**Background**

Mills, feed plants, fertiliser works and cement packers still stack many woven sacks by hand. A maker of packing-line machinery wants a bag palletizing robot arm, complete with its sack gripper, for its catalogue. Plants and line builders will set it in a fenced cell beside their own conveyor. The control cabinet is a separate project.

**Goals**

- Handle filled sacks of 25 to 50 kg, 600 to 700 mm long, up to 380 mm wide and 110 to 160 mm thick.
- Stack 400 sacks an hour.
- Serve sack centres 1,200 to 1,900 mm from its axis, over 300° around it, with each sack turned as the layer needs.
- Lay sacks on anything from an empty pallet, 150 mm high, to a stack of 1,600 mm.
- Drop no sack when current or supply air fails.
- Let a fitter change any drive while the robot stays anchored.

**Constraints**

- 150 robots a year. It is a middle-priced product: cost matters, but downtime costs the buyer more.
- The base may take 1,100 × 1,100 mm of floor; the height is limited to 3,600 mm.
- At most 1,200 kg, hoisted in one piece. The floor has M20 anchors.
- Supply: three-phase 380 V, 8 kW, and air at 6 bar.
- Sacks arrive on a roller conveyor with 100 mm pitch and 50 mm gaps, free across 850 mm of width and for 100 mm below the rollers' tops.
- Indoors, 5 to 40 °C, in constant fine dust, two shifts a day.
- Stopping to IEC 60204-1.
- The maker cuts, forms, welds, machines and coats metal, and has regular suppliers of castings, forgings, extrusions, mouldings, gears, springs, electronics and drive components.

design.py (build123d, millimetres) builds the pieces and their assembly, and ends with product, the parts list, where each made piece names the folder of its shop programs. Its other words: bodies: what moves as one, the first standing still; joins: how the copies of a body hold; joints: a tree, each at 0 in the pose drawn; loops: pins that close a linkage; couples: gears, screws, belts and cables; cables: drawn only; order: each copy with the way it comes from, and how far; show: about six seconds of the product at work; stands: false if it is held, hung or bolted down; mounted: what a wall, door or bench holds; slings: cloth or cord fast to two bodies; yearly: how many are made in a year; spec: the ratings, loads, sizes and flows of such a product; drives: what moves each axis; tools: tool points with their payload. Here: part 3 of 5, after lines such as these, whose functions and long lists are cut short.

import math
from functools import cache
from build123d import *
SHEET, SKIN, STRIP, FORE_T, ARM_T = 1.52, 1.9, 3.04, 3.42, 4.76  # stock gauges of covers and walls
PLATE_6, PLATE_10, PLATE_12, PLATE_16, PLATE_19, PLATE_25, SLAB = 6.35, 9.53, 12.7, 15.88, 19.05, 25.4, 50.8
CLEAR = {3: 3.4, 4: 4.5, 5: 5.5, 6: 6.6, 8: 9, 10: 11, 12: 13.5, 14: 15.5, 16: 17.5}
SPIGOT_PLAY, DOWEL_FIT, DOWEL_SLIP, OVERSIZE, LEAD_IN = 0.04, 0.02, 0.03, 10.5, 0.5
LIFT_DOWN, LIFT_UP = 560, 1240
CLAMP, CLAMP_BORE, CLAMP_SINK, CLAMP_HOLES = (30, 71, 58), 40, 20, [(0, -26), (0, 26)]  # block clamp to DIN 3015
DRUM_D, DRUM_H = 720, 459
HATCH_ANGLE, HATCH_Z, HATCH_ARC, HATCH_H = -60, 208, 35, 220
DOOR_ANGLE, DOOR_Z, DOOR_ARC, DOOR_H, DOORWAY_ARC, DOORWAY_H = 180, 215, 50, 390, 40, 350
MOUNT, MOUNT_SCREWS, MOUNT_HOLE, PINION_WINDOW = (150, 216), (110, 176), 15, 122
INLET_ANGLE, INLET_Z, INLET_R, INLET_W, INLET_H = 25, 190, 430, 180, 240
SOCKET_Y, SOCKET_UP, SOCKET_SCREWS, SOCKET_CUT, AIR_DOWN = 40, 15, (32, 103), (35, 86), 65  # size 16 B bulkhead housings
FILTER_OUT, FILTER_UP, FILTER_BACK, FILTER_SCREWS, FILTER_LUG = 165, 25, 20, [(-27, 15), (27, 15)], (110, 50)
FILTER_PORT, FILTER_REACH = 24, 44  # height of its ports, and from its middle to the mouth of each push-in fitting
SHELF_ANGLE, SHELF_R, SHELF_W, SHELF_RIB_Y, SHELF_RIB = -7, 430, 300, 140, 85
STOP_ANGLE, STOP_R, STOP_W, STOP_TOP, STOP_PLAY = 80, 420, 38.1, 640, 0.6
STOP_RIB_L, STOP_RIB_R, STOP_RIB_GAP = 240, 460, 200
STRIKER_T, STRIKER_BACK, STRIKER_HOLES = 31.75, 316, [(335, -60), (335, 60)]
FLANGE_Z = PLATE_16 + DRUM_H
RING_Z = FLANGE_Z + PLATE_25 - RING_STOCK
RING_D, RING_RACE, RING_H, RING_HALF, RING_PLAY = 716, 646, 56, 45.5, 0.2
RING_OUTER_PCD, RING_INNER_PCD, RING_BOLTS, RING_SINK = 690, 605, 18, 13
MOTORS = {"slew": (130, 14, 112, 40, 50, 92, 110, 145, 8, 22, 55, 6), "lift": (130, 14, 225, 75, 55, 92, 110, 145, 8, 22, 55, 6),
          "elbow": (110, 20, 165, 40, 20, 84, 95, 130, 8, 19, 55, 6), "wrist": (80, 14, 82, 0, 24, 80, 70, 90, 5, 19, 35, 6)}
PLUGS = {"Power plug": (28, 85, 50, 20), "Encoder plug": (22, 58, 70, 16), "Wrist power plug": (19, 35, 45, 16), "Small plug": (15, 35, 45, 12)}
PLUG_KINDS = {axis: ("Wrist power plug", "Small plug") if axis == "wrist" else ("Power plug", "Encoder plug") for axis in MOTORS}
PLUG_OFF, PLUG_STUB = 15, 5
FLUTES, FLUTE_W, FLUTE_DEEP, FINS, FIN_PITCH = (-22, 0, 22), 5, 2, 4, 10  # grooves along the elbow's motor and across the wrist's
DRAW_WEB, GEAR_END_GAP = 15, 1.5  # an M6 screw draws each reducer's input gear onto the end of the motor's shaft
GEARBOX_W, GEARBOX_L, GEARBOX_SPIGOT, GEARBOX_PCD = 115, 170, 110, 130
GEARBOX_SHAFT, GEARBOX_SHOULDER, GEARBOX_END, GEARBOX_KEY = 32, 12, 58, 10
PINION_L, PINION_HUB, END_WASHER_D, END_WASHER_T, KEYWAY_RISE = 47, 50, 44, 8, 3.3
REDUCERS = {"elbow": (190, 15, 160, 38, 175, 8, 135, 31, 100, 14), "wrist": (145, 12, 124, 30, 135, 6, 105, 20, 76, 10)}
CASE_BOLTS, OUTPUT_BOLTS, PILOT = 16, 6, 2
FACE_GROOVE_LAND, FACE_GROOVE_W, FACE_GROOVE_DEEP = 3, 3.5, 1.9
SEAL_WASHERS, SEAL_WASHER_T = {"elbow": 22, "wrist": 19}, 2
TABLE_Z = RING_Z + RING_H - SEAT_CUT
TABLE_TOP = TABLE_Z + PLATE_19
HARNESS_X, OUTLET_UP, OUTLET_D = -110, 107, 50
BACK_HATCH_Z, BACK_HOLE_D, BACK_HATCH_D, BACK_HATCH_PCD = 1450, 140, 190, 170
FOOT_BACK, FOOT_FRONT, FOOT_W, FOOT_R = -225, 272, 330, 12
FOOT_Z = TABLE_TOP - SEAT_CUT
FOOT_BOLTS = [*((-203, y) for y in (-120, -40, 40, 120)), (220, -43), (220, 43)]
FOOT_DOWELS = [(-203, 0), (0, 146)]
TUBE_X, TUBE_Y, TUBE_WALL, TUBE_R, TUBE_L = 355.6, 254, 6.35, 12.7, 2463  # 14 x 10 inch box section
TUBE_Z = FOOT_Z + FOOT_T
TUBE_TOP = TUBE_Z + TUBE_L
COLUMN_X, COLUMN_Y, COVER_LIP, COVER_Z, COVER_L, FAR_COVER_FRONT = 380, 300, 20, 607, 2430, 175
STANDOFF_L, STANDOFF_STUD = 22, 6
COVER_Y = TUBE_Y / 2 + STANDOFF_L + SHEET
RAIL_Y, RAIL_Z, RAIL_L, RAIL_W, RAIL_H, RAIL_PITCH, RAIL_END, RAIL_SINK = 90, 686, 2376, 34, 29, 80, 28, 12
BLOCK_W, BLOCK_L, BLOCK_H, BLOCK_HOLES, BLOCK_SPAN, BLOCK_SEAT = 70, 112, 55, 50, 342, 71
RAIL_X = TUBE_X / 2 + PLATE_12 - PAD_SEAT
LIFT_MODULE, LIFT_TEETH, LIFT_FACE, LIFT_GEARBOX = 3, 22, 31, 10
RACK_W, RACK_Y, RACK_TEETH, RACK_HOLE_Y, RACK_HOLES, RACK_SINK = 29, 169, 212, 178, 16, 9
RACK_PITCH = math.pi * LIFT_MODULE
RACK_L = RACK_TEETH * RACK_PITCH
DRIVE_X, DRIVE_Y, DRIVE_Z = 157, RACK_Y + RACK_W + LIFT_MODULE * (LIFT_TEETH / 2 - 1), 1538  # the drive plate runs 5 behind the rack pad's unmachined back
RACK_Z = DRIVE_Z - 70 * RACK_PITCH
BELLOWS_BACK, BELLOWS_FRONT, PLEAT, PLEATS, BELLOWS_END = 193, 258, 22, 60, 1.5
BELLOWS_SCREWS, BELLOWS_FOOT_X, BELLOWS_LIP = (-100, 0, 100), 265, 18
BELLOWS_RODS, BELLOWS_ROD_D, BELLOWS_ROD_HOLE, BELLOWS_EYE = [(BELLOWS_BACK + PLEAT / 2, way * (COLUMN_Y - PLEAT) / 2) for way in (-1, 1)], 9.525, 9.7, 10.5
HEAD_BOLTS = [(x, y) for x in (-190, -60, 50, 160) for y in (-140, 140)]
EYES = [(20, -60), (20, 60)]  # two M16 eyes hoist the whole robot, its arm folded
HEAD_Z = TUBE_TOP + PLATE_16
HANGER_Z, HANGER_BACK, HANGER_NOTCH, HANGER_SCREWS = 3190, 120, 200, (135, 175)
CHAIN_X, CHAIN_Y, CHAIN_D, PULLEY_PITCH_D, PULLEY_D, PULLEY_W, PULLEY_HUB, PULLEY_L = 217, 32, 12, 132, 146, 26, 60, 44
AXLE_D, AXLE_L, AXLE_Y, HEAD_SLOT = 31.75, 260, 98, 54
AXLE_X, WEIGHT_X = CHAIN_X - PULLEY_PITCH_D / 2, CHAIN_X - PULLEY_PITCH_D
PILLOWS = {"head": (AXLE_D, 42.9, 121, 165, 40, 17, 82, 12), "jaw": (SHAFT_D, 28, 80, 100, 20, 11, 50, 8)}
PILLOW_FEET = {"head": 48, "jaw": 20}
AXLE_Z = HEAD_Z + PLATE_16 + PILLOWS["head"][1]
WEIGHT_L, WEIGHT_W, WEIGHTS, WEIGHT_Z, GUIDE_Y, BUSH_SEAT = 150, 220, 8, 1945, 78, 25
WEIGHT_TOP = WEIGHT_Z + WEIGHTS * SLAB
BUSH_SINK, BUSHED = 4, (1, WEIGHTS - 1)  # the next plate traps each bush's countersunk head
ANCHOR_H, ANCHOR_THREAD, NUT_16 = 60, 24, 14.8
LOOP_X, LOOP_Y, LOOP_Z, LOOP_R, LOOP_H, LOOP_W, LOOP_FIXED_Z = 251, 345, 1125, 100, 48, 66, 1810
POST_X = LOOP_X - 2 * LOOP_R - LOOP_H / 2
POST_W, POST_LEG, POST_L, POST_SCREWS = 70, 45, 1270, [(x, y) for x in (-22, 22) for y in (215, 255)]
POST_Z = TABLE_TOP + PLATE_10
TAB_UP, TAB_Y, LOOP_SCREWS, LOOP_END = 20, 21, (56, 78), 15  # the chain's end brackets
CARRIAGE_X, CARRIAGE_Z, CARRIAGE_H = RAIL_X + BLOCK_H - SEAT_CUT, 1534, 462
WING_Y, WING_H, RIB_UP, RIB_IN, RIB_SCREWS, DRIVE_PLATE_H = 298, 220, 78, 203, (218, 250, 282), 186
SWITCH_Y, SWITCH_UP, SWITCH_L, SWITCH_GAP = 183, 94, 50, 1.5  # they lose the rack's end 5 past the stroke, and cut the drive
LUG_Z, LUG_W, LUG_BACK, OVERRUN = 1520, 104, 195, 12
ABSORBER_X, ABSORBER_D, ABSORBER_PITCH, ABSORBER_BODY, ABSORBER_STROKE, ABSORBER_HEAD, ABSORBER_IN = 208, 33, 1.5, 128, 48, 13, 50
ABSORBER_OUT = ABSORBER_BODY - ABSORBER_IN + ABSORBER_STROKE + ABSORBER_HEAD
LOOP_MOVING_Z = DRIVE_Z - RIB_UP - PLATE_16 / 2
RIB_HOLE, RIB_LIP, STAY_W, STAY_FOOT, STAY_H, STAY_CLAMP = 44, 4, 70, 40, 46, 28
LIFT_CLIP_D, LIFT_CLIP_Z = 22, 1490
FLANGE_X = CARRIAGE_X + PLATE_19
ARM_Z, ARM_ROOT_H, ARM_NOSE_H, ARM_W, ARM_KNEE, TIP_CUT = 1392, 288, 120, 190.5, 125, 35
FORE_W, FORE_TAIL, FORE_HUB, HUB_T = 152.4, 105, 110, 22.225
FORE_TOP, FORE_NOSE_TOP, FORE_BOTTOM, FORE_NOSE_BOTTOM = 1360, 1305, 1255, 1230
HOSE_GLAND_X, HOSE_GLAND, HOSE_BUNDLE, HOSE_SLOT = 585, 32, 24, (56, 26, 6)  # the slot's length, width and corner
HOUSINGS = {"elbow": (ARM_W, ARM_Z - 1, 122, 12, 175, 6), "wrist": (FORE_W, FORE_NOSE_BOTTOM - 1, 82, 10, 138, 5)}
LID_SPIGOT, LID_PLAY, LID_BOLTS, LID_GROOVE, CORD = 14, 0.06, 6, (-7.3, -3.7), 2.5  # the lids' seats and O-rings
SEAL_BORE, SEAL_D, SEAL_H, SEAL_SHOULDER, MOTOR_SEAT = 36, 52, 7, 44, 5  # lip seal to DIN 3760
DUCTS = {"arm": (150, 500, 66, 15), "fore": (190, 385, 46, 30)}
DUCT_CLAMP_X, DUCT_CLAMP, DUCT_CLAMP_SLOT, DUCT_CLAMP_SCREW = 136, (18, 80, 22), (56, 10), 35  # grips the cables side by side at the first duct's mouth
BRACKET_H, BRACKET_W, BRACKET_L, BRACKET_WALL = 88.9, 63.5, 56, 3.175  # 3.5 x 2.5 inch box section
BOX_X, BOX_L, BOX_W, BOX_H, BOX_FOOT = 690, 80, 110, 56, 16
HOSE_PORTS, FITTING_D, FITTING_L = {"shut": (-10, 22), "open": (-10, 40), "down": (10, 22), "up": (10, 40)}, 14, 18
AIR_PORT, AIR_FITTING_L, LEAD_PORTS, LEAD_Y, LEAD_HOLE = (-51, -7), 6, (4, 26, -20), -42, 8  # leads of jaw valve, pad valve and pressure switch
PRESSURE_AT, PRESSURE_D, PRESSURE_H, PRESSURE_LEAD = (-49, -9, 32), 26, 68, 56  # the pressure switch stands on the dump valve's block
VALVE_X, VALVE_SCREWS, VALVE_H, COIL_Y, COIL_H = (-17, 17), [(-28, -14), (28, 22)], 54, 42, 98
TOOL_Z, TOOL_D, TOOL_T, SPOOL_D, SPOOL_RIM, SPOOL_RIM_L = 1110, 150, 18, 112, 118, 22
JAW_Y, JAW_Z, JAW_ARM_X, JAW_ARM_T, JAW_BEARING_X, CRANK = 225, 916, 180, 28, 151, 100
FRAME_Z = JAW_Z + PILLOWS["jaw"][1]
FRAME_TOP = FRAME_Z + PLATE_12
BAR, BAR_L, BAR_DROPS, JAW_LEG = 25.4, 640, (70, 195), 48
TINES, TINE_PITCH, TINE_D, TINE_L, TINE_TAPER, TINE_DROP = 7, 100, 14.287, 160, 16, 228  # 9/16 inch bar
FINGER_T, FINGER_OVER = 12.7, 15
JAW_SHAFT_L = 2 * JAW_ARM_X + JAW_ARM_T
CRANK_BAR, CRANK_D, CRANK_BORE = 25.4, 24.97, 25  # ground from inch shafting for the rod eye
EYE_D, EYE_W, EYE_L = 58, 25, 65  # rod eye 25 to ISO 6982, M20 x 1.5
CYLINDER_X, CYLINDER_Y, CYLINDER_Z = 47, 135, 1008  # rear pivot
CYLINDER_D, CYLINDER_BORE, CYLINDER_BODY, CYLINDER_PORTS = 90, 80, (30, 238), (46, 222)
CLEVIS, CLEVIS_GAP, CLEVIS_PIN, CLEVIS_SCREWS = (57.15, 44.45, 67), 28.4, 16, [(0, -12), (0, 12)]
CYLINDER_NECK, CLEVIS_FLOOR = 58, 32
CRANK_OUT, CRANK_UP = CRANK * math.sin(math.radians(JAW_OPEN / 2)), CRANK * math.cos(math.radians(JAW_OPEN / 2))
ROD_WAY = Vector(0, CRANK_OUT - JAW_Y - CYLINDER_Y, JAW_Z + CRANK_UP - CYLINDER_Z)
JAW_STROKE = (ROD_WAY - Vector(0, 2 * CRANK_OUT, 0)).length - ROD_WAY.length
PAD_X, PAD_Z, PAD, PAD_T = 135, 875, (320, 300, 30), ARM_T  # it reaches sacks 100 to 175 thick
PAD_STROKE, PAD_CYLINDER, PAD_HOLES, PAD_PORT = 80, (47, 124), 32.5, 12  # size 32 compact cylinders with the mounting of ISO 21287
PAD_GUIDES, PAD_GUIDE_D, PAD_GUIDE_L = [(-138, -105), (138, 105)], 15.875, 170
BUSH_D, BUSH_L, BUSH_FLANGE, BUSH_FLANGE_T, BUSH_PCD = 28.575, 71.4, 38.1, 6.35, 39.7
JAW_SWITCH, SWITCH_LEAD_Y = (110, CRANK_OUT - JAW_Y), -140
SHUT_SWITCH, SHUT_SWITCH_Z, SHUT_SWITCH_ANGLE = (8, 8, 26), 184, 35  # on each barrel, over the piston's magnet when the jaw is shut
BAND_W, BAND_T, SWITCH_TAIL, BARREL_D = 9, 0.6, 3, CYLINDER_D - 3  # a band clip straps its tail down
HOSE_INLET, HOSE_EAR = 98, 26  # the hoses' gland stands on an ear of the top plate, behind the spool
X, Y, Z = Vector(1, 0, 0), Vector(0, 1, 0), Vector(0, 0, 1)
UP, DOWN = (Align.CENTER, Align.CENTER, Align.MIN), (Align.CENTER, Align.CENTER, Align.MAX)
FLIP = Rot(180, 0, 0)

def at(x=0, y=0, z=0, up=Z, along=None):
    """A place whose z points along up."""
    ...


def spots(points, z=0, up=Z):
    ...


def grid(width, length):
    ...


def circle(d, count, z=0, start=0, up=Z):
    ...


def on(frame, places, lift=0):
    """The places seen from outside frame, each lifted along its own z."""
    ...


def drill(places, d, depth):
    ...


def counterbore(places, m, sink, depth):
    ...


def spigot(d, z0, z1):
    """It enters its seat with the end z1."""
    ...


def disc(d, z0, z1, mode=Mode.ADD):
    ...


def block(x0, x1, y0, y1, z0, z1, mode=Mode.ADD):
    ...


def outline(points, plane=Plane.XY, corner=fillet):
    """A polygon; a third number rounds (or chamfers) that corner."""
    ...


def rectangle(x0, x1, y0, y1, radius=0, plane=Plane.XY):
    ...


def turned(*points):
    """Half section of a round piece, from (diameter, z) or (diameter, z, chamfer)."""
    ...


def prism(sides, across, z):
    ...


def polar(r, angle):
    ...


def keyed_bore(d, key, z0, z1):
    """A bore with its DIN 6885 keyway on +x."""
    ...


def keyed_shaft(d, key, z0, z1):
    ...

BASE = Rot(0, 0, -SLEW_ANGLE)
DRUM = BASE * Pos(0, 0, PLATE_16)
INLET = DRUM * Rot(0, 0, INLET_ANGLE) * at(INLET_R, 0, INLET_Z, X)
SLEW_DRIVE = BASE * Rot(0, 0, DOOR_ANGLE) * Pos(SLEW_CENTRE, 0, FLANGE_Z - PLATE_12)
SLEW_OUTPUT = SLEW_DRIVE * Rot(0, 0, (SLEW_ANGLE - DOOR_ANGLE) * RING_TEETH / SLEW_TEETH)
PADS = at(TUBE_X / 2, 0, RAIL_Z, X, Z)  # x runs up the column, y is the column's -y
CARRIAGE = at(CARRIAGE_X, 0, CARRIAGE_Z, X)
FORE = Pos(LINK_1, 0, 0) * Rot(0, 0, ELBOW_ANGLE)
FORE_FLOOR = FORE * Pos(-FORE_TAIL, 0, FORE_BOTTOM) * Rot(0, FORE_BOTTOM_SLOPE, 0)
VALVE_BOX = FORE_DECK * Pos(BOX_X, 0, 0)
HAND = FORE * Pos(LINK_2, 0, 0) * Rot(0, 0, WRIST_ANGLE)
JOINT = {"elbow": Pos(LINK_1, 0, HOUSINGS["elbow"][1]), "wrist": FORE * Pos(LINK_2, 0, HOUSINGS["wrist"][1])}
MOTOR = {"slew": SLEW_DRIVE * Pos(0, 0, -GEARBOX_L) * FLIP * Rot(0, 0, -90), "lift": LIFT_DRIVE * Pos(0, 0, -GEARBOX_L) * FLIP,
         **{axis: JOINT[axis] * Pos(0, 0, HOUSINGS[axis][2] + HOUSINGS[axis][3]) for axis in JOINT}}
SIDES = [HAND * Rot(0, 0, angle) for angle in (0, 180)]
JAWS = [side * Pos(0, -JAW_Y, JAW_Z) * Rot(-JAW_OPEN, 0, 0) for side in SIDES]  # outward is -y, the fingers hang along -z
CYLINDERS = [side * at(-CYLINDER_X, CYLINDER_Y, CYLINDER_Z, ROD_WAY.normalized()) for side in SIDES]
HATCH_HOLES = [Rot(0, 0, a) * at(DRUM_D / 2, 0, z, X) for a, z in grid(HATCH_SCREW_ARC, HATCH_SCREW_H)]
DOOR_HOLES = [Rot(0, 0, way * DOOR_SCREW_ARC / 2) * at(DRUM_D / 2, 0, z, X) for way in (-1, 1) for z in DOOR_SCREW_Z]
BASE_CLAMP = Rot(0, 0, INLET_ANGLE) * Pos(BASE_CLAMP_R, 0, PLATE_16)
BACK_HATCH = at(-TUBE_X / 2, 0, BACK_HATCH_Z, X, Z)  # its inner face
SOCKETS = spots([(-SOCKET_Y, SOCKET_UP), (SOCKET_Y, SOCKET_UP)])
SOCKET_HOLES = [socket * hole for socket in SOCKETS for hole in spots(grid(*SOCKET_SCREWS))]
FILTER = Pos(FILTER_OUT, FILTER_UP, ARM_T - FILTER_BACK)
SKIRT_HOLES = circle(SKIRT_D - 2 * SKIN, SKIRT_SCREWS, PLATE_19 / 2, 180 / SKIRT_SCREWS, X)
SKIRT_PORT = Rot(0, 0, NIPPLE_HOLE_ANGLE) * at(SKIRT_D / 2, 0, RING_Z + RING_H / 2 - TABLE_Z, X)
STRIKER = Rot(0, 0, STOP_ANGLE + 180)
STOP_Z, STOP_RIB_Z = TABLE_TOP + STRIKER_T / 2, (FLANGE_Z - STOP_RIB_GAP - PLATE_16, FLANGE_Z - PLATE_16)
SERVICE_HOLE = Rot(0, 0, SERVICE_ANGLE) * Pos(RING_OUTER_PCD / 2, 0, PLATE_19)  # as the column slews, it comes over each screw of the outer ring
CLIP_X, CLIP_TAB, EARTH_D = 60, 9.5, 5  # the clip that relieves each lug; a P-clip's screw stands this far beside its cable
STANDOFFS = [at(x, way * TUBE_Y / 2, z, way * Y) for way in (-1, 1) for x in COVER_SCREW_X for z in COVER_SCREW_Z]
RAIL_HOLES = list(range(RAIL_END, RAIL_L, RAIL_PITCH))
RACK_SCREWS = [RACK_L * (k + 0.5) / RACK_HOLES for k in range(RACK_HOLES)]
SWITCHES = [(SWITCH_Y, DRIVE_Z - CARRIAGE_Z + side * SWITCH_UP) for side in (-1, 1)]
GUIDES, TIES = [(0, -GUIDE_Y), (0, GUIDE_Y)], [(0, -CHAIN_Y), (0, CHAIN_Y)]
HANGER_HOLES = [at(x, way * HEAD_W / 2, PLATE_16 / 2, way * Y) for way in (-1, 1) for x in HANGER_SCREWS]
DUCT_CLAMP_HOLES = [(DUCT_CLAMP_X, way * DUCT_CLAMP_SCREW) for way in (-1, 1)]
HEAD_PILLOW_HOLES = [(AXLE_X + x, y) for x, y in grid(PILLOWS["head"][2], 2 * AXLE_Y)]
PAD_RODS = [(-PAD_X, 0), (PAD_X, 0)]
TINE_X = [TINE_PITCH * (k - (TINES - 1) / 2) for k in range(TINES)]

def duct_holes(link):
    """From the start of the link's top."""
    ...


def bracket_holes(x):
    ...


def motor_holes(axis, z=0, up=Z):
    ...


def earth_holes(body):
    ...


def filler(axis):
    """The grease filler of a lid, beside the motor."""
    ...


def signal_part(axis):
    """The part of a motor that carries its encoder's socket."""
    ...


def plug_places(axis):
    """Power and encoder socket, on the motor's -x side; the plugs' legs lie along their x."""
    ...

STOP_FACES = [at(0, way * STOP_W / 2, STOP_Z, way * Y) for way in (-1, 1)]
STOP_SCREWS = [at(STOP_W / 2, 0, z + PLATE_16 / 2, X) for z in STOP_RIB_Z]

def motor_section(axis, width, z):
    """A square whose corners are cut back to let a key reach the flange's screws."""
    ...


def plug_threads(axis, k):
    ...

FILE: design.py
def make_stator(axis):
    frame, flange, stator = MOTORS[axis][:3]
    with BuildPart() as case:
        extrude(motor_section(axis, frame, flange), stator)
        disc(0.5 * frame + 1, flange, flange + stator, Mode.SUBTRACT)
        drill(*plug_threads(axis, 0))
        if axis == "elbow":
            with Locations(*(Rot(0, 0, angle) * Pos(frame / 2, y, flange) for angle in (-90, 0, 90) for y in FLUTES)):
                Box(2 * FLUTE_DEEP, FLUTE_W, stator, align=UP, mode=Mode.SUBTRACT)
        if axis == "wrist":
            with Locations(*(Pos(frame / 2, 0, flange + stator - FIN_PITCH * (k + 1)) for k in range(FINS))):
                Box(2 * FLUTE_DEEP, frame, FLUTE_W, mode=Mode.SUBTRACT)
    return case.part


def make_motor_brake(axis):
    frame, flange, stator, brake = MOTORS[axis][:4]
    with BuildPart() as case:
        extrude(motor_section(axis, frame, flange + stator), brake)
        disc(MOTORS[axis][9] + 3.1, flange + stator, flange + stator + brake, Mode.SUBTRACT)
        if signal_part(axis) == "brake":
            drill(*plug_threads(axis, 1))
    return case.part


def make_encoder(axis):
    _, flange, stator, brake, cap, width = MOTORS[axis][:6]
    low = flange + stator + brake
    with BuildPart() as cover:
        extrude(motor_section(axis, width, low), cap)
        chamfer(cover.edges().group_by(Axis.Z)[-1], 1.5)
        disc(MOTORS[axis][9] + 3.1, low, low + cap / 2 + 1, Mode.SUBTRACT)
        if signal_part(axis) == "encoder":
            drill(*plug_threads(axis, 1))
    return cover.part


def draw_threads(axis):
    return [at(0, 0, -MOTORS[axis][10], -Z)], 6, 18


def make_rotor(axis):
    frame, flange, stator, brake, cap, *_, shaft, length, key = MOTORS[axis]
    with BuildPart() as rotor:
        keyed_shaft(shaft, key, -4, -length)
        disc(shaft + 3, -4, flange + stator + brake + cap / 2)
        disc(0.5 * frame, flange + 0.1, flange + stator - 0.1)
        if axis in REDUCERS:
            drill(*draw_threads(axis))
    return rotor.part


@cache
def make_plug(kind):
    """A keyed right-angle plug on its socket."""
    d, reach, leg, thread = PLUGS[kind]
    with BuildPart() as plug:
        revolve(turned((0, -PLUG_STUB), (thread, -PLUG_STUB), (thread, 0), (0.85 * d, 0), (0.85 * d, 0.25 * reach), (d, 0.25 * reach, 1), (d, 0.55 * reach, 1),
                       (0.85 * d, 0.55 * reach), (0.85 * d, reach + d / 2, 3), (0, reach + d / 2)), Axis.Z)
        with Locations(at(0, 0, reach, X)):
            disc(0.75 * d, 0, leg)
            disc(0.95 * d, 0.6 * leg, 0.9 * leg)
    return plug.part


GEARBOX_THREADS = (circle(GEARBOX_PCD, 4, 0, 45) + motor_holes("slew", -GEARBOX_L, -Z), 8, 20)
GEARBOX_SHAFT_THREADS = ([Pos(0, 0, GEARBOX_END)], 10, 24)


def make_gearbox():
    frame, seat = MOTORS["slew"][0], MOTORS["slew"][6]
    with BuildPart() as case:
        extrude(rectangle(-GEARBOX_W / 2, GEARBOX_W / 2, -GEARBOX_W / 2, GEARBOX_W / 2, 8), -24)
        disc(GEARBOX_W - 3, -GEARBOX_L, 0)
        spigot(GEARBOX_SPIGOT, 0, 6)
        extrude(rectangle(-frame / 2, frame / 2, -frame / 2, frame / 2, 8, Plane.XY.offset(-GEARBOX_L)), 45)
        revolve(turned((0, 6), (45.1, 6), (45.1, -24), (90.1, -24), (90.1, -100.2), (50.1, -100.2), (50.1, 4 - GEARBOX_L), (seat, 4 - GEARBOX_L),
                       (seat, -GEARBOX_L), (0, -GEARBOX_L)), Axis.Z, mode=Mode.SUBTRACT)
        drill(*GEARBOX_THREADS)
    return case.part


def make_gearbox_output():
    with BuildPart() as carrier:
        keyed_shaft(GEARBOX_SHAFT, GEARBOX_KEY, GEARBOX_SHOULDER, GEARBOX_END)
        disc(45, -30, GEARBOX_SHOULDER)
        disc(90, -100.1, -24.1)
        drill(*GEARBOX_SHAFT_THREADS)
    return carrier.part


def make_gearbox_input():
    """The sun's hub; z = 0 is the motor's face."""
    shaft, length, key = MOTORS["slew"][9:]
    with BuildPart() as hub:
        disc(50, 100.3 - GEARBOX_L, -4)
        keyed_bore(shaft, key, -length - 1, -4)
    return hub.part


def make_reducer_case(axis):
    flange, t, seat, high, pcd, screw, output = REDUCERS[axis][:7]
    with BuildPart() as case:
        revolve(turned((output + 0.1, -t), (flange, -t, 1), (flange, 0), (seat - SPIGOT_PLAY, 0), (seat - SPIGOT_PLAY, high, 1), (output + 0.1, high),
                       (output + 0.1, high - 8), (output + 10.1, high - 8), (output + 10.1, 0), (output + 0.1, 0)), Axis.Z)
        revolve(rectangle(seat / 2 - 0.8 * CORD, seat / 2, *(-z for z in LID_GROOVE), plane=Plane.XZ), Axis.Z, mode=Mode.SUBTRACT)  # for its O-ring
        drill(circle(pcd, CASE_BOLTS), CLEAR[screw], t)
    return case.part


def output_threads(axis):
    drop, pcd, screw = REDUCERS[axis][7:]
    return circle(pcd, OUTPUT_BOLTS, -drop, 0, -Z), screw, 2 * screw


def make_reducer_output(axis):
    high, output, drop = REDUCERS[axis][3], REDUCERS[axis][6] - SPIGOT_PLAY, REDUCERS[axis][7]
    with BuildPart() as carrier:
        revolve(turned((22.2, -drop), (output, -drop, 0.5), (output, 0.1), (output + 10, 0.1), (output + 10, high - 8.1), (output, high - 8.1), (output, high),
                       (22.2, high)), Axis.Z)
        drill(*output_threads(axis))
    return carrier.part


def make_input_gear(axis):
    """z = 0 is the motor's face; the floor of its bore is drawn against the end of the motor's shaft."""
    shaft, length, key = MOTORS[axis][9:]
    tip = GEAR_END_GAP - HOUSINGS[axis][2] - HOUSINGS[axis][3] - 5
    with BuildPart() as pin:
        spigot(SEAL_BORE, -5, -length - 8)
        disc(22, tip, -5)
        keyed_bore(shaft, key, -length, -5)
        counterbore([at(0, 0, tip, -Z)], 6, -tip - length - DRAW_WEB, -tip)
    return pin.part


def rail_section(play, start):
    half, high = RAIL_W / 2 + play, RAIL_H + play
    side = [(half, 0), (half, 9 + play), (half - 4, 13 + play), (half - 4, 17 - play), (half, 21 - play), (half, high - 2), (half - 2, high)]
    return outline(side + [(-y, z) for y, z in side[::-1]], Plane.YZ.offset(start))


@cache
def make_rail():
    with BuildPart() as rail:
        extrude(rail_section(0, 0), RAIL_L, dir=X)
        drill(spots([(x, 0) for x in RAIL_HOLES], RAIL_H), CLEAR[8], RAIL_H)
        drill(spots([(x, 0) for x in RAIL_HOLES], RAIL_H), 14, RAIL_SINK)
    return rail.part


BLOCK_THREADS = (spots(grid(BLOCK_HOLES, BLOCK_HOLES), BLOCK_H), 8, 12)


@cache
def make_guide_block():
    with BuildPart() as runner:
        block(-40, 40, -BLOCK_W / 2, BLOCK_W / 2, 7.5, BLOCK_H)
        block(-BLOCK_L / 2, BLOCK_L / 2, 1 - BLOCK_W / 2, BLOCK_W / 2 - 1, 8, BLOCK_H - 2)  # end caps with wipers
        extrude(rail_section(0.03, -BLOCK_L / 2), BLOCK_L, dir=X, mode=Mode.SUBTRACT)
        drill(*BLOCK_THREADS)
    return runner.part


def make_rack():
    """Teeth toward -y, its back on y = 0."""
    line, lean = LIFT_MODULE - RACK_W, math.tan(math.radians(20))
    half = RACK_PITCH / 4 - 0.05
    tooth = [(-half - 1.25 * LIFT_MODULE * lean, line + 1.25 * LIFT_MODULE), (-half + LIFT_MODULE * lean, -RACK_W)]
    tooth += [(-x, y) for x, y in tooth[::-1]]
    teeth = [((k + 0.5) * RACK_PITCH + x, y) for k in range(RACK_TEETH) for x, y in tooth]
    holes = spots([(x, RACK_Y - RACK_HOLE_Y) for x in RACK_SCREWS], RACK_W)
    with BuildPart() as rack:
        extrude(outline([(0, 0), (0, tooth[0][1]), *teeth, (RACK_L, tooth[0][1]), (RACK_L, 0)]), RACK_W)
        drill(holes, CLEAR[8], RACK_W)
        drill(holes, 14, RACK_SINK)
    return rack.part


def pleated(length, inset):
    """The room inside the bellows' folds, less inset."""
    step = (length - 2 * BELLOWS_END) / (2 * PLEATS)
    folds = [(inset + PLEAT * (k % 2), BELLOWS_END + k * step) for k in range(2 * PLEATS + 1)]
    side, front = [(COLUMN_Y / 2 - deep, z) for deep, z in folds], [(BELLOWS_FRONT - deep, z) for deep, z in folds]
    with BuildPart() as room:
        extrude(outline(side + [(-y, z) for y, z in side[::-1]], Plane.YZ.offset(BELLOWS_BACK)), BELLOWS_FRONT - BELLOWS_BACK, dir=X)
        extrude(outline([(BELLOWS_BACK, BELLOWS_END), *front, (BELLOWS_BACK, length - BELLOWS_END)], Plane.XZ), COLUMN_Y / 2, both=True, mode=Mode.INTERSECT)
    return room.part

def make_bellows(length):
    """A pleated U from its fixed end, z = 0, to the carriage; x is measured from the slew axis."""
    half, cloth = COLUMN_Y / 2, 0.4
    outer, inner = pleated(length, 0), pleated(length, cloth)
    with BuildPart() as bellows:
        add(outer)
        add(inner, mode=Mode.SUBTRACT)
        for z, front in ((0, FOOT_FRONT), (length - BELLOWS_END, FLANGE_X + BELLOWS_END)):  # end frames
            block(BELLOWS_BACK, front, -half, half, z, z + BELLOWS_END)
            block(BELLOWS_BACK, BELLOWS_FRONT - PLEAT - 1, PLEAT + 1 - half, half - PLEAT - 1, z, z + BELLOWS_END, Mode.SUBTRACT)
        block(FLANGE_X, FLANGE_X + BELLOWS_END, -half, half, length, length + BELLOWS_LIP)
        drill(spots([(BELLOWS_FOOT_X, y) for y in BELLOWS_SCREWS], BELLOWS_END), CLEAR[5], BELLOWS_END)
        drill([at(FLANGE_X + BELLOWS_END, y, length + BELLOWS_LIP / 2, X) for y in BELLOWS_SCREWS], CLEAR[5], BELLOWS_END)
        drill(spots(BELLOWS_RODS, length), BELLOWS_EYE, length)
    return bellows.part


def chain_section():
    return rectangle(-LOOP_H / 2, LOOP_H / 2, -LOOP_W / 2, LOOP_W / 2) - rectangle(1 - LOOP_H / 2, LOOP_H / 2 - 1, 7 - LOOP_W / 2, LOOP_W / 2 - 7)


def make_fixed_chain_end():
    with BuildPart() as end:
        extrude(chain_section(), -LOOP_END)
        block(-LOOP_H / 2, 3 - LOOP_H / 2, -LOOP_W / 2, LOOP_W / 2, 0, TAB_UP + 12)
        drill([at(3 - LOOP_H / 2, y, TAB_UP, X) for y in (-TAB_Y, TAB_Y)], CLEAR[5], 3)
    return end.part


def make_moving_chain_end():
    with BuildPart() as end:
        Box(LOOP_SCREWS[0] + 16, LOOP_SCREWS[1] + 16, 4, align=DOWN)
        Box(LOOP_H - 2, LOOP_W - 14, 4, align=DOWN, mode=Mode.SUBTRACT)
        extrude(chain_section(), -LOOP_END)
        drill(spots(grid(*LOOP_SCREWS)), CLEAR[6], 4)
    return end.part


STANDOFF_THREADS = ([Pos(0, 0, STANDOFF_L)], 5, 12)


@cache
def make_standoff():
    with BuildPart() as standoff:
        extrude(prism(6, 8, 0), STANDOFF_L)
        disc(5, -STANDOFF_STUD, 0)
        drill(*STANDOFF_THREADS)
    return standoff.part


@cache
def make_chain_anchor():
    with BuildPart() as anchor:
        extrude(prism(6, 22, 0), ANCHOR_THREAD + 6)
        block(-9, 9, -8, 8, 0, ANCHOR_H)
        drill([FLIP], 16, ANCHOR_THREAD)
        drill([at(0, 8, ANCHOR_H - 10, Y)], 6, 16)
    return anchor.part


@cache
def make_pillow_block(size):
    """The shaft's axis is z; the foot lies toward -y."""
    bore, centre, holes, length, width, foot, barrel, screw = PILLOWS[size]
    with BuildPart() as pillow:
        with BuildSketch():
            Circle(barrel / 2)
            Rectangle(0.9 * barrel, centre, align=(Align.CENTER, Align.MAX))
        extrude(amount=width / 2, both=True)
        block(-length / 2, length / 2, -centre, foot - centre, -PILLOW_FEET[size] / 2, PILLOW_FEET[size] / 2)
        disc(1.5 * bore + 0.1, -width / 2, width / 2, Mode.SUBTRACT)
        disc(0.75 * barrel + 0.1, -width / 4 - 0.05, width / 4 + 0.05, Mode.SUBTRACT)
        drill([at(x, foot - centre, 0, Y) for x in (-holes / 2, holes / 2)], CLEAR[screw] + 1, foot)
    return pillow.part


def insert_threads(size):
    bore, width = PILLOWS[size][0], PILLOWS[size][4]
    return [at(0.75 * bore, 0, width / 2 + 5, X)], 5, bore / 4 + 1


@cache
def make_bearing_insert(size):
    bore, width, barrel = PILLOWS[size][0], PILLOWS[size][4], PILLOWS[size][6]
    with BuildPart() as insert:
        disc(1.5 * bore, -width / 2, width / 2 + 10)
        disc(0.75 * barrel, -width / 4, width / 4)
        disc(bore + 0.02, -width / 2, width / 2 + 10, Mode.SUBTRACT)
        drill(*insert_threads(size))
    return insert.part


@cache
def make_switch():
    """Inductive, M12 x 1; it senses toward -z."""
    with BuildPart() as switch:
        revolve(turned((0, 0), (12, 0, 0.5), (12, SWITCH_L - 6), (10, SWITCH_L - 6), (10, SWITCH_L, 1), (0, SWITCH_L)), Axis.Z)
    return switch.part


def make_socket():
    width, length = SOCKET_CUT
    with BuildPart() as socket:
        extrude(rectangle(-22, 22, -57, 57, 4), 4)
        block(-1 - width / 2, 1 + width / 2, -3 - length / 2, 3 + length / 2, 0, 28)
        block(2 - width / 2, width / 2 - 2, 2 - length / 2, length / 2 - 2, -18, 0)
        block(2 - width / 2, width / 2 - 2, 2 - length / 2, length / 2 - 2, 12, 28, Mode.SUBTRACT)
        block(-3, 3, length / 2 - 5, length / 2, 0, 28)  # key
        drill(spots(grid(*SOCKET_SCREWS), 4), CLEAR[4], 4)
    return socket.part


@cache
def make_gland(thread, bore, high):
    with BuildPart() as gland:
        extrude(prism(6, thread + 4, 0), 6)
        revolve(turned((0, -11), (thread, -11), (thread, 0), (thread + 2, 0), (thread + 2, high, 2), (0, high)), Axis.Z)
        disc(bore, -11, high, Mode.SUBTRACT)
    return gland.part


@cache
def make_grommet(hole, wall, lip):
    with BuildPart() as grommet:
        revolve(turned((hole - lip, -wall - lip), (hole - lip / 4, -wall - lip), (hole + lip / 3, -wall), (hole + 0.2, -wall), (hole + 0.2, 0), (hole + 2 * lip, 0),
                       (hole + 2 * lip, 0.8 * lip, lip / 3), (hole - lip, 0.8 * lip)), Axis.Z)
    return grommet.part


def make_top_grommet():
    """Its flange lies outside the plate, and a lip catches behind it."""
    length, width, corner = HOSE_SLOT
    with BuildPart() as grommet:
        for grow, low, high, mode in ((6, -2, 0, Mode.ADD), (0, 0, PLATE_6, Mode.ADD), (0.8, PLATE_6, PLATE_6 + 2, Mode.ADD), (-2, -2, PLATE_6 + 2, Mode.SUBTRACT)):
            x, y = length / 2 + grow, width / 2 + grow
            extrude(rectangle(-x, x, -y, y, corner + grow, Plane.XY.offset(low)), high - low, mode=mode)
    return grommet.part


@cache
def make_harness_clamp():
    """The harness runs along x."""
    with BuildPart() as clamp:
        Box(*CLAMP, align=UP)
        drill([at(CLAMP[0] / 2, 0, CLAMP[2] / 2, X)], CLAMP_BORE, CLAMP[0])
        counterbore(spots(CLAMP_HOLES, CLAMP[2]), 6, CLAMP_SINK, CLAMP[2])
    return clamp.part


def make_duct_clamp():
    """Its rubber insert takes the cables side by side; they run along x."""
    with BuildPart() as clamp:
        Box(*DUCT_CLAMP, align=UP)
        chamfer(clamp.edges().filter_by(Axis.X).group_by(Axis.Z)[-1], 1)
        with BuildSketch(Plane.YZ):
            with Locations((0, 8)):
                SlotOverall(*DUCT_CLAMP_SLOT)
        extrude(amount=DUCT_CLAMP[0], both=True, mode=Mode.SUBTRACT)
        drill(on(Pos(-DUCT_CLAMP_X, 0, DUCT_CLAMP[2]), spots(DUCT_CLAMP_HOLES)), CLEAR[4], DUCT_CLAMP[2])
    return clamp.part


@cache
def make_pad_bush():
    """Hangs through the frame by its square flange."""
    with BuildPart() as bush:
        extrude(rectangle(-BUSH_FLANGE / 2, BUSH_FLANGE / 2, -BUSH_FLANGE / 2, BUSH_FLANGE / 2, 3), BUSH_FLANGE_T)
        spigot(BUSH_D, 0, BUSH_FLANGE_T - BUSH_L)
        disc(PAD_GUIDE_D + 0.03, BUSH_FLANGE_T - BUSH_L, BUSH_FLANGE_T, Mode.SUBTRACT)
        drill(circle(BUSH_PCD, 4, BUSH_FLANGE_T, 45), CLEAR[4], BUSH_FLANGE_T)
    return bush.part


@cache
def make_hole_plug(d, length):
    with BuildPart() as plug:
        revolve(turned((0, -length), (d + 0.1, -length, 0.5), (d + 0.1, 0), (d + 3, 0), (d + 3, 1.5, 0.5), (0, 1.5)), Axis.Z)
    return plug.part


@cache
def make_earth_lug():
    with BuildPart() as lug:
        disc(12, 0, 1)
        block(0, 12, -3, 3, 0, 1)
        block(10, 22, -3, 3, 0, 6)  # crimp barrel
        disc(6.4, 0, 1, Mode.SUBTRACT)
    return lug.part


@cache
def make_cable_clip(d):
    """A P-clip; the cable runs along x."""
    with BuildPart() as clip:
        block(-6, 6, 0, d / 2 + CLIP_TAB + 6, 0, 1)
        with Locations(at(0, 0, d / 2 + 1, X)):
            disc(d + 1.8, -6, 6)
            disc(d, -6, 6, Mode.SUBTRACT)
        drill([Pos(0, d / 2 + CLIP_TAB, 1)], 6.4, 1)
    return clip.part


@cache
def make_lip_seal():
    with BuildPart() as seal:
        revolve(turned((SEAL_D + 0.15, 0, 0.3), (SEAL_D + 0.15, SEAL_H), (SEAL_BORE + 1, SEAL_H), (SEAL_BORE, 2), (SEAL_BORE + 4, 1), (SEAL_BORE + 4, SEAL_H - 1.5),
                       (SEAL_D - 3, SEAL_H - 1.5), (SEAL_D - 3, 0)), Axis.Z)
    return seal.part


def make_lubricator():
    with BuildPart() as cartridge:
        revolve(turned((3, -10), (10, -10), (10, 0), (19, 0), (19, 12), (64, 26), (64, 104, 4), (0, 104), (0, 12), (3, 12)), Axis.Z)
    return cartridge.part


def make_air_filter():
    """Filter and regulator on its bracket; the bowl hangs toward -y, and the supply comes in at +x."""
    with BuildPart() as unit:
        block(-33, 33, -14, 22, 0, 2)
        block(-20, 20, -20, 20, 2, 42)
        with Locations(at(0, 0, 22, Y)):
            disc(36, -100, 0)
            disc(30, 0, 62)
        disc(40, 42, 58)  # gauge
        with Locations(at(0, 0, FILTER_PORT, X)):
            disc(17, -FILTER_REACH, FILTER_REACH)  # push-in fittings for 10 mm tube
        drill([at(way * FILTER_REACH, 0, FILTER_PORT, way * X) for way in (-1, 1)], 10, 18)
        drill(spots(FILTER_SCREWS, 2), CLEAR[4], 2)
    return unit.part


VALVE_THREADS = (spots(VALVE_SCREWS, 0, -Z), 4, 10)
PRESSURE_THREADS = ([Pos(*PRESSURE_AT)], 10, 10)


def make_valves():
    """Two bistable 5/2 valves on a manifold whose four outlets face down; the air comes in through the dump valve on its end."""
    x, y = AIR_PORT
    with BuildPart() as valves:
        block(-34, 34, -24, 52, 0, 18)
        block(x - 11, -34, -24, y + 13, 0, PRESSURE_AT[2])
        with Locations(at(x, -24, 18, -Y)):
            disc(22, 0, 14)  # the dump valve's knob
        with Locations((x, y, 0)):
            disc(17, -AIR_FITTING_L, 0)
        with Locations(*spots(HOSE_PORTS.values())):
            disc(FITTING_D, -FITTING_L, 0)
        for x in VALVE_X:
            block(x - 13, x + 13, -30, COIL_Y - 16, 18, VALVE_H)
            with Locations(at(x, -30, 36, -Y)):
                disc(14, 0, 3)
        drill(*VALVE_THREADS)
        drill(*PRESSURE_THREADS)
    return valves.part


def make_pressure_switch():
    """Its lead leaves the cap toward -y."""
    with BuildPart() as switch:
        revolve(turned((0, -8), (10, -8), (10, 0), (PRESSURE_D - 8, 0), (PRESSURE_D - 8, 12), (PRESSURE_D, 12, 1), (PRESSURE_D, PRESSURE_H, 3), (0, PRESSURE_H)), Axis.Z)
        extrude(prism(6, 19, 0), 10)
        with Locations(at(0, 0, PRESSURE_LEAD, -Y)):
            disc(9, 0, PRESSURE_D / 2 + 4)
    return switch.part


@cache
def make_valve_coil():
    """Both of a valve's solenoids, under one plug."""
    with BuildPart() as coil:
        block(-12, 12, -16, 14, 18, VALVE_H)
        block(-10, 10, -13, 13, VALVE_H, COIL_H - 14)
        disc(16, VALVE_H, COIL_H)
    return coil.part


@cache
def make_cylinder_barrel():
    """The origin is its rear pin, which lies along x."""
    back, front = CYLINDER_BODY
    with BuildPart() as barrel:
        revolve(turned((0, back), (CYLINDER_D, back, 3), (CYLINDER_D, back + 32), (BARREL_D, back + 32), (BARREL_D, front - 32), (CYLINDER_NECK, front - 32),
                       (CYLINDER_NECK, front + 4, 1), (25.1, front + 4), (25.1, front - 32.5), (CYLINDER_BORE, front - 32.5), (CYLINDER_BORE, back + 32.5), (0, back + 32.5)), Axis.Z)
        extrude(outline([(-15, -15, 14), (15, -15, 14), (15, back), (-15, back)], Plane.YZ), CLEVIS_GAP / 2 - 0.2, both=True)
        drill([at(CLEVIS_GAP / 2, 0, 0, X)], CLEVIS_PIN + 0.03, CLEVIS_GAP)
        with Locations(at(0, CYLINDER_D / 2 - 2, CYLINDER_PORTS[0], Y)):
            disc(14, 0, 22)
    return barrel.part


@cache
def make_cylinder_head():
    front = CYLINDER_BODY[1]
    with BuildPart() as head:
        revolve(turned((CYLINDER_NECK, front - 32), (CYLINDER_D + 2, front - 32), (CYLINDER_D + 2, front, 3), (CYLINDER_NECK, front)), Axis.Z)
        with Locations(at(0, CYLINDER_D / 2 - 2, CYLINDER_PORTS[1], Y)):
            disc(14, 0, 22)
    return head.part


@cache
def make_shut_switch():
    """It lies on the barrel's +y side, with its tail toward the cap."""
    width, high, length = SHUT_SWITCH
    with BuildPart() as switch:
        block(-width / 2, width / 2, 0, BARREL_D / 2 + high, -length / 2, length / 2)
        block(-width / 2, width / 2, 0, BARREL_D / 2 + SWITCH_TAIL, -length / 2 - BAND_W - 2, 0)
        disc(BARREL_D, -length, length, Mode.SUBTRACT)
    return switch.part


@cache
def make_switch_band():
    """Drawn tight round the barrel and the switch's tail."""
    x, length = SHUT_SWITCH[0] / 2, SHUT_SWITCH[2]
    with BuildPart() as band:
        with Locations(Rot(0, 0, 40) * at(0, BARREL_D / 2 + 3, -(length + BAND_W) / 2 - 1, X)):
            disc(6, -7, 7)  # its worm
        for r, mode in ((BARREL_D / 2 + BAND_T, Mode.ADD), (BARREL_D / 2, Mode.SUBTRACT)):
            y = r + SWITCH_TAIL
            u, v = polar(r, math.atan2(y, x) - math.acos(r / math.hypot(x, y)))
            with BuildSketch(Plane.XY.offset(-length / 2 - 1)):
                Circle(r)
                Polygon((u, v), (x, y), (-x, y), (-u, v), align=None)
            extrude(amount=-BAND_W, mode=mode)
    return band.part


@cache
def make_cylinder_rod():
    piston, eye = CYLINDER_BODY[0] + 32.5, ROD_WAY.length
    with BuildPart() as rod:
        disc(CYLINDER_BORE - 0.1, piston, CYLINDER_BODY[1] - 32.5 - JAW_STROKE)
        disc(25, piston, eye - EYE_L)
        disc(EYE_W - 1, eye - EYE_L, eye - 16)
        extrude(prism(6, 27, eye - EYE_L), 22)
        with Locations(at(0, 0, eye, X)):
            disc(EYE_D, -EYE_W / 2, EYE_W / 2)
            disc(CRANK_BORE, -EYE_W / 2, EYE_W / 2, Mode.SUBTRACT)
    return rod.part


@cache
def make_clevis_pin():
    grip = CLEVIS[0] + 0.2
    with BuildPart() as pin:
        revolve(turned((0, 4), (24, 4, 1), (24, 0), (CLEVIS_PIN - 0.04, 0), (CLEVIS_PIN - 0.04, -grip), (12, -grip), (12, -grip - 1.35), (CLEVIS_PIN - 0.04, -grip - 1.35),
                       (CLEVIS_PIN - 0.04, -grip - 5, 1), (0, -grip - 5)), Axis.Z)
    return pin.part


@cache
def make_e_clip():
    with BuildPart() as clip:
        disc(23, 0, 1.3)
        disc(12, 0, 1.3, Mode.SUBTRACT)
        block(0, 12, -5.1, 5.1, 0, 1.3, Mode.SUBTRACT)
    return clip.part


PAD_CYLINDER_THREADS = (spots(grid(PAD_HOLES, PAD_HOLES), 0, -Z), 6, 16)
PAD_ROD_THREADS = ([at(0, 0, PAD_Z + PAD_T - FRAME_TOP, -Z)], 8, 16)


@cache
def make_pad_cylinder():
    """Compact cylinder, 32 bore, with both ports in its rear cap."""
    width, length = PAD_CYLINDER
    with BuildPart() as barrel:
        extrude(rectangle(-width / 2, width / 2, -width / 2, width / 2, 6), length)
        disc(32, 20, length - 8, Mode.SUBTRACT)
        disc(12.1, 0, 20, Mode.SUBTRACT)
        drill(*PAD_CYLINDER_THREADS)
        with Locations((0, -PAD_PORT, length), (0, PAD_PORT, length)):
            disc(14, 0, 14)
    return barrel.part


@cache
def make_pad_rod():
    with BuildPart() as rod:
        disc(31.9, 20 + PAD_STROKE, PAD_CYLINDER[1] - 8)
        disc(12, PAD_Z + PAD_T - FRAME_TOP, PAD_CYLINDER[1] - 8)
        drill(*PAD_ROD_THREADS)
    return rod.part

# ================================================================ Where each copy stands, by the body that carries it
def motor(axis):
    name, frame = axis.capitalize(), MOTOR[axis]
    plugs = zip(PLUG_KINDS[axis] if axis == "wrist" else (f"{name} power plug", f"{name} encoder plug"), on(frame, plug_places(axis)))
    return {f"{name} motor flange": [frame], f"{name} stator": [frame], **({f"{name} brake": [frame]} if MOTORS[axis][3] else {}), f"{name} encoder": [frame],
            **{plug: [place] for plug, place in plugs}, f"{name} motor screw": on(frame, motor_holes(axis, MOTORS[axis][1]))}


def joint_rotor(axis):
    """What turns with the elbow's or the wrist's motor."""
    name, frame = axis.capitalize(), MOTOR[axis]
    return {f"{name} rotor": [frame], f"{name} input gear": [frame], "Draw screw": [frame * at(0, 0, -MOTORS[axis][10] - DRAW_WEB, -Z)]}


def geared(axis, frame):
    """What turns with a gearbox's output."""
    name, end = axis.capitalize(), GEARBOX_SHOULDER + PINION_L
    return {f"{name} gearbox output": [frame], f"{name} pinion": [frame * Pos(0, 0, GEARBOX_SHOULDER)], "End washer": [frame * Pos(0, 0, end)],
            "Pinion screw": [frame * Pos(0, 0, end + END_WASHER_T)]}


def joint_case(axis):
    """The fixed side of the elbow or the wrist."""
    name, frame = axis.capitalize(), JOINT[axis]
    _, _, length, t, lid_pcd, lid_screw = HOUSINGS[axis]
    return {f"{name} housing": [frame], f"{name} reducer case": [frame], f"{name} case screw": on(frame, circle(REDUCERS[axis][4], CASE_BOLTS, -REDUCERS[axis][1], 0, -Z)),
            f"{name} lid": [frame * Pos(0, 0, length)], f"{name} O-ring": [frame * Pos(0, 0, z) for z in (length + sum(LID_GROOVE) / 2, -sum(LID_GROOVE) / 2)],
            "Filler plug": [frame * Pos(0, 0, length) * filler(axis)],
            "Lip seal": [frame * Pos(0, 0, length + t - MOTOR_SEAT - SEAL_H - 1)],
            f"{name} lid screw": on(frame, circle(lid_pcd, LID_BOLTS, length + t - lid_screw - 0.5)), **motor(axis)}


def joint_output(axis, name, seat, t):
    """What shuts a reducer's output: seat is the frame of its face, t the thickness that its screws pass."""
    return {f"{name} O-ring": [seat * Pos(0, 0, -FACE_GROOVE_DEEP / 2)], **washed(name, on(seat, circle(REDUCERS[axis][8], OUTPUT_BOLTS, -t, 0, -Z)), SEAL_WASHER_T)}


def cable_run(link, deck, x):
    """A link's duct and its conduit bracket."""
    top = deck * Pos(x, 0, BRACKET_H)
    return {f"{link.capitalize()} duct": [deck * Pos(DUCTS[link][0], 0, 0)], "Duct screw": on(deck, spots(duct_holes(link), SHEET)),
            "Conduit bracket": [deck * Pos(x, 0, 0)], "Bracket screw": on(deck, spots(bracket_holes(x), BRACKET_WALL)),
            "Conduit gland": [top], "Gland nut": [top * Pos(0, 0, -BRACKET_WALL) * FLIP]}


def chain_ends(x, low, high):
    """Nuts below and above what the two chains carry, and the anchors on top."""
    ties = on(Pos(x, 0, 0), spots(TIES))
    return {"Anchor nut": on(Pos(0, 0, low), [tie * FLIP for tie in ties]) + on(Pos(0, 0, high), ties), "Chain anchor": on(Pos(0, 0, high + NUT_16), ties)}


def earth(body, frame):
    lug, clip = on(frame, earth_holes(body))
    return {"Earth lug": [lug], **washed("Earth", [lug * Pos(0, 0, 1)], 0.7), "Cable clip": [lug * Pos(CLIP_X, 0, 0)], "Clip screw": [clip * Pos(0, 0, 1)]}


def clamped(frame):
    return {"Harness clamp": [frame], "Clamp screw": on(frame, spots(CLAMP_HOLES, CLAMP[2] - CLAMP_SINK))}


def pinned(name, frame, points, z):
    """A round dowel, and a diamond pin whose lands stand across the line between the two."""
    (x0, y0), (x1, y1) = points
    return {f"{name} dowel": [frame * Pos(x0, y0, z)], f"{name} diamond pin": [frame * Pos(x1, y1, z) * Rot(0, 0, math.degrees(math.atan2(y1 - y0, x1 - x0)))]}


def washed(name, places, t):
    """Screws, each with a washer of that thickness under its head."""
    return {f"{name} washer": places, f"{name} screw": on(Pos(), places, t)}


def pillows(side):
    return [side * at(way * JAW_BEARING_X, -JAW_Y, JAW_Z, -way * X, way * Y) for way in (-1, 1)]


def set_screws(size, inserts):
    return [insert * at(PILLOWS[size][0] / 2 + 5, 0, PILLOWS[size][4] / 2 + 5, X) for insert in inserts]


def jaw(k):
    frame, inserts = JAWS[k], [pillow * Rot(0, 0, 90) for pillow in pillows(SIDES[k])]
    pins = [(0, 0), (-CRANK_OUT, CRANK_UP)]
    ends = [frame * at(way * JAW_SHAFT_L / 2, y, z, way * X) for way in (-1, 1) for y, z in pins]
    fingers = [frame * at(x, 0, -TINE_DROP, Y, -X) for x in TINE_X]
    return {"Jaw insert": inserts, "Jaw insert screw": set_screws("jaw", inserts), "Jaw shaft": [frame * at(up=X)], "Crank rod": [frame * at(0, *pins[1], X)],
            "Jaw arm": [frame * at(x + JAW_ARM_T / 2, 0, 0, -X, -Y) for x in (-JAW_ARM_X, JAW_ARM_X)], "Shaft washer": ends, "Shaft screw": on(Pos(), ends, 2.5),
            "Jaw bar": [frame * at(0, 0, -drop, -Y) for drop in BAR_DROPS],
            "Bar screw": [frame * at(x, -JAW_LEG, -drop, -Y) for x in (-JAW_ARM_X, JAW_ARM_X) for drop in BAR_DROPS],
            "Finger": fingers, "Finger screw": [finger * Pos(0, TINE_DROP - drop, FINGER_T) for finger in fingers for drop in BAR_DROPS],
            "Tine": on(Pos(), fingers, FINGER_T), "Tine screw": [finger * FLIP for finger in fingers]}


SHELF = BASE * Rot(0, 0, SHELF_ANGLE) * Pos(0, 0, FLANGE_Z - PLATE_10)
SLEW_STOP = BASE * Rot(0, 0, STOP_ANGLE) * Pos(STOP_R, 0, 0)
HATCH, DOOR = DRUM * Rot(0, 0, HATCH_ANGLE) * Pos(0, 0, HATCH_Z), DRUM * Rot(0, 0, DOOR_ANGLE) * Pos(0, 0, DOOR_Z)
FLANGE, TABLE = BASE * Pos(0, 0, FLANGE_Z), Pos(0, 0, TABLE_Z)
RAILS = [at(RAIL_X, y, RAIL_Z, X, Z) for y in (-RAIL_Y, RAIL_Y)]
RACK = at(RAIL_X, RACK_Y, RACK_Z, X, Z)
LIFT_BUFFERS = [at(ABSORBER_X, 0, LUG_Z - LIFT_DOWN - OVERRUN - ABSORBER_OUT), at(ABSORBER_X, 0, LUG_Z + PLATE_19 + LIFT_UP + OVERRUN + ABSORBER_OUT, -Z)]
HEAD_PILLOWS = [at(AXLE_X, way * AXLE_Y, AXLE_Z, way * Y, -way * X) for way in (-1, 1)]
HEAD_INSERTS = [pillow * Rot(0, 0, 90) for pillow in HEAD_PILLOWS]
PULLEYS = [at(AXLE_X, way * CHAIN_Y, AXLE_Z, way * Y, Z) for way in (-1, 1)]
BELLOWS = {"below": (at(0, 0, TUBE_Z), CARRIAGE_Z - CARRIAGE_H / 2 - TUBE_Z), "above": (at(0, 0, HANGER_Z, -Z), HANGER_Z - CARRIAGE_Z - CARRIAGE_H / 2)}
FRAME_UNDER = HAND * Pos(0, 0, FRAME_Z)
HUB, SPOOL = FORE * Pos(0, 0, FORE_TOP), HAND * Pos(0, 0, TOOL_Z)
HOSE_OUTLET, HOSE_ENTRY = FORE_FLOOR * at(FORE_TAIL + HOSE_GLAND_X, 0, 0, -Z), SPOOL * Pos(0, HOSE_INLET, 0)
RIBS = [Pos(LOOP_X, LOOP_Y, LOOP_MOVING_Z + z) for z in (0, 2 * RIB_UP)]
STAY = RIBS[0] * at(CLAMP[2] / 2, 0, PLATE_16 + STAY_CLAMP, -X, Z)
LIFT_CLIP = at(DRIVE_X + (PLATE_16 - LIFT_CLIP_D) / 2 - CLIP_TAB, WING_Y, LIFT_CLIP_Z, Y, Z)
PRESSURE_SWITCH = VALVE_BOX * Pos(0, 0, BOX_H) * Pos(*PRESSURE_AT)
SHUT_SWITCHES = [cylinder * Pos(0, 0, SHUT_SWITCH_Z) * Rot(0, 0, SHUT_SWITCH_ANGLE) for cylinder in CYLINDERS]
CLEVIS_PINS = [side * at(-CYLINDER_X - CLEVIS[0] / 2, CYLINDER_Y, CYLINDER_Z, -X, -Z) for side in SIDES]
PAD_CYLINDERS = on(HAND, spots(PAD_RODS, FRAME_TOP))
LIFT_SWITCHES = on(CARRIAGE, spots(SWITCHES, RAIL_X + RACK_W + SWITCH_GAP - CARRIAGE_X))
JAW_SWITCHES = [side * at(*JAW_SWITCH, JAW_Z + CRANK_UP - CRANK_D / 2 - SWITCH_GAP, -Z) for side in SIDES]
WEB_Y = ARM_W / 2 + ARM_T

BODIES = {
    "base": {
        "Floor plate": [BASE], "Drum": [DRUM], "Base flange": [FLANGE], **earth("base", FLANGE), **clamped(BASE * BASE_CLAMP),
        "Base gusset": [DRUM * Rot(0, 0, 45 + 90 * k) * at(DRUM_D / 2, PLATE_10 / 2, 0, -Y) for k in range(4)],
        "Drum shelf": [SHELF * Pos(DRUM_D / 2, 0, 0)],
        "Shelf rib": [SHELF * at(math.sqrt((DRUM_D / 2) ** 2 - SHELF_RIB_Y ** 2), y, 0, Y) for y in (-SHELF_RIB_Y - PLATE_10, SHELF_RIB_Y)],
        "Inlet box": [INLET], "Inlet cap": [DRUM * Rot(0, 0, INLET_ANGLE) * Pos(INLET_R, 0, z) for z in (INLET_Z - INLET_H / 2, INLET_Z + INLET_H / 2 - ARM_T)],
        "Power socket": on(INLET, SOCKETS[:1]), "Signal socket": on(INLET, SOCKETS[1:]), "Socket screw": on(INLET, SOCKET_HOLES, 4),
        "Filter lug": [INLET * FILTER], "Air filter": [INLET * FILTER], "Filter screw": on(INLET * FILTER, spots(FILTER_SCREWS, 2)),
        "Air inlet": [INLET * Pos(0, -AIR_DOWN, 0)], "Air inlet nut": [INLET * at(0, -AIR_DOWN, -ARM_T, -Z)],
        "Hatch": [HATCH], "Hatch screw": on(HATCH, HATCH_HOLES, SKIN), "Service door": [DOOR], "Door screw": on(DOOR, DOOR_HOLES, SKIN),
        "Stop rib": [SLEW_STOP * Pos(0, 0, z) for z in STOP_RIB_Z], "Slew stop": [SLEW_STOP], "Slew buffer": on(SLEW_STOP, STOP_FACES),
        "Stop screw": on(SLEW_STOP, STOP_SCREWS, STOP_RIB_R - STOP_R - STOP_W / 2),
        "Slew mount": [SLEW_DRIVE], **washed("Mount", on(SLEW_DRIVE, spots(grid(*MOUNT_SCREWS), 0, -Z)), 2.5),
        "Slew gearbox": [SLEW_DRIVE], "Slew gearbox screw": on(SLEW_DRIVE, circle(GEARBOX_PCD, 4, PLATE_12, 45)), **motor("slew"),
        "Outer ring": [BASE * Pos(0, 0, RING_Z)], "Ring screw": on(BASE, circle(RING_OUTER_PCD, RING_BOLTS, RING_Z + RING_HALF - RING_SINK))},
    "slew pinion": geared("slew", SLEW_OUTPUT),
    "slew rotor": {"Slew rotor": [MOTOR["slew"]], "Slew gearbox input": [MOTOR["slew"]]},

    "column": {
        "Inner ring": [Pos(0, 0, RING_Z)], "Turntable": [TABLE], "Turntable screw": circle(RING_INNER_PCD, RING_BOLTS, TABLE_TOP),
        "Skirt": [TABLE], "Skirt screw": on(TABLE, SKIRT_HOLES, SKIN), "Skirt plug": [TABLE * SKIRT_PORT], "Hole plug": [TABLE * SERVICE_HOLE], **earth("column", TABLE),
        "Slew striker": [STRIKER * Pos(0, 0, TABLE_TOP)], "Striker screw": on(STRIKER, spots(STRIKER_HOLES, TABLE_TOP + STRIKER_T)),
        "Column foot": [Pos(0, 0, FOOT_Z)], "Foot bolt": spots(FOOT_BOLTS, TUBE_Z), **pinned("Foot", Pos(), FOOT_DOWELS, FOOT_Z - 15),
        "Column tube": [Pos(0, 0, TUBE_Z)], "Rack pad": [PADS], "Column collar": [Pos(0, 0, TUBE_TOP)],
        "Lift stop": LIFT_BUFFERS, "Lift buffer": LIFT_BUFFERS, "Buffer nut": LIFT_BUFFERS,
        "Back hatch": [BACK_HATCH], "Back hatch screw": on(BACK_HATCH * FLIP, circle(BACK_HATCH_PCD, 4, ARM_T, 45)), **clamped(BACK_HATCH),
        "Standoff": STANDOFFS, "Cover screw": on(Pos(), STANDOFFS, STANDOFF_L + SHEET),
        "Near cover": [at(0, -COVER_Y, COVER_Z + COVER_L, Y)], "Far cover": [at(0, COVER_Y, COVER_Z, -Y)],
        "Grommet": [at(HARNESS_X, TUBE_Y / 2, TUBE_Z + OUTLET_UP, Y)],
        "Rail": RAILS, "Rail screw": [rail * Pos(x, 0, RAIL_H - RAIL_SINK) for rail in RAILS for x in RAIL_HOLES],
        "Rack": [RACK], "Rack screw": [RACK * Pos(x, RACK_Y - RACK_HOLE_Y, RACK_W - RACK_SINK) for x in RACK_SCREWS],
        "Guide rod": on(Pos(WEIGHT_X, 0, HEAD_Z), spots(GUIDES)), "Guide rod screw": on(Pos(WEIGHT_X, 0, HEAD_Z + PLATE_16), spots(GUIDES)),
        "Head plate": [Pos(0, 0, HEAD_Z)], "Head screw": spots(HEAD_BOLTS, HEAD_Z + PLATE_16), "Lifting eye": spots(EYES, HEAD_Z + PLATE_16),
        "Bellows hanger": [Pos(0, 0, HEAD_Z)], "Hanger screw": on(Pos(0, 0, HEAD_Z), HANGER_HOLES, STRIP),
        "Head pillow block": HEAD_PILLOWS, **washed("Head pillow", spots(HEAD_PILLOW_HOLES, HEAD_Z + PLATE_16 + PILLOWS["head"][5]), 2.5),
        "Post foot": [Pos(0, LOOP_Y, TABLE_TOP)], "Chain post": [Pos(POST_X, LOOP_Y, POST_Z)], "Post screw": spots(POST_SCREWS, POST_Z),
        "Fixed chain end": [Pos(LOOP_X - 2 * LOOP_R, LOOP_Y, LOOP_FIXED_Z)],
        "Chain tab screw": [at(POST_X + 3, LOOP_Y + y, LOOP_FIXED_Z + TAB_UP, X) for y in (-TAB_Y, TAB_Y)],
        "Chain tab nut": [at(POST_X - STRIP, LOOP_Y + y, LOOP_FIXED_Z + TAB_UP, -X) for y in (-TAB_Y, TAB_Y)],
        "Bellows below": [BELLOWS["below"][0]], "Bellows above": [BELLOWS["above"][0]],
        "Bellows rod": spots(BELLOWS_RODS, HANGER_Z), "Bellows rod screw": spots(BELLOWS_RODS, HANGER_Z + STRIP),
        "Bellows screw": [frame * Pos(BELLOWS_FOOT_X, y, BELLOWS_END) for frame, _ in BELLOWS.values() for y in BELLOWS_SCREWS]},
    "pulleys": {
        "Pulley axle": [at(AXLE_X, 0, AXLE_Z, Y)], "Pulley": PULLEYS, "Pulley screw": [pulley * at(AXLE_D / 2 + 12, 0, PULLEY_L / 2, X) for pulley in PULLEYS],
        "Head insert": HEAD_INSERTS, "Head insert screw": set_screws("head", HEAD_INSERTS)},
    "counterweight": {
        "Weight plate": [Pos(WEIGHT_X, 0, WEIGHT_Z + k * SLAB) for k in range(WEIGHTS)],
        "Weight bush": [Pos(WEIGHT_X, y, WEIGHT_Z + k * SLAB - BUSH_SINK) for k in BUSHED for _, y in GUIDES],
        "Tie rod": on(Pos(WEIGHT_X, 0, WEIGHT_TOP + NUT_16 + ANCHOR_THREAD - 2), spots(TIES)), **chain_ends(WEIGHT_X, WEIGHT_Z, WEIGHT_TOP)},
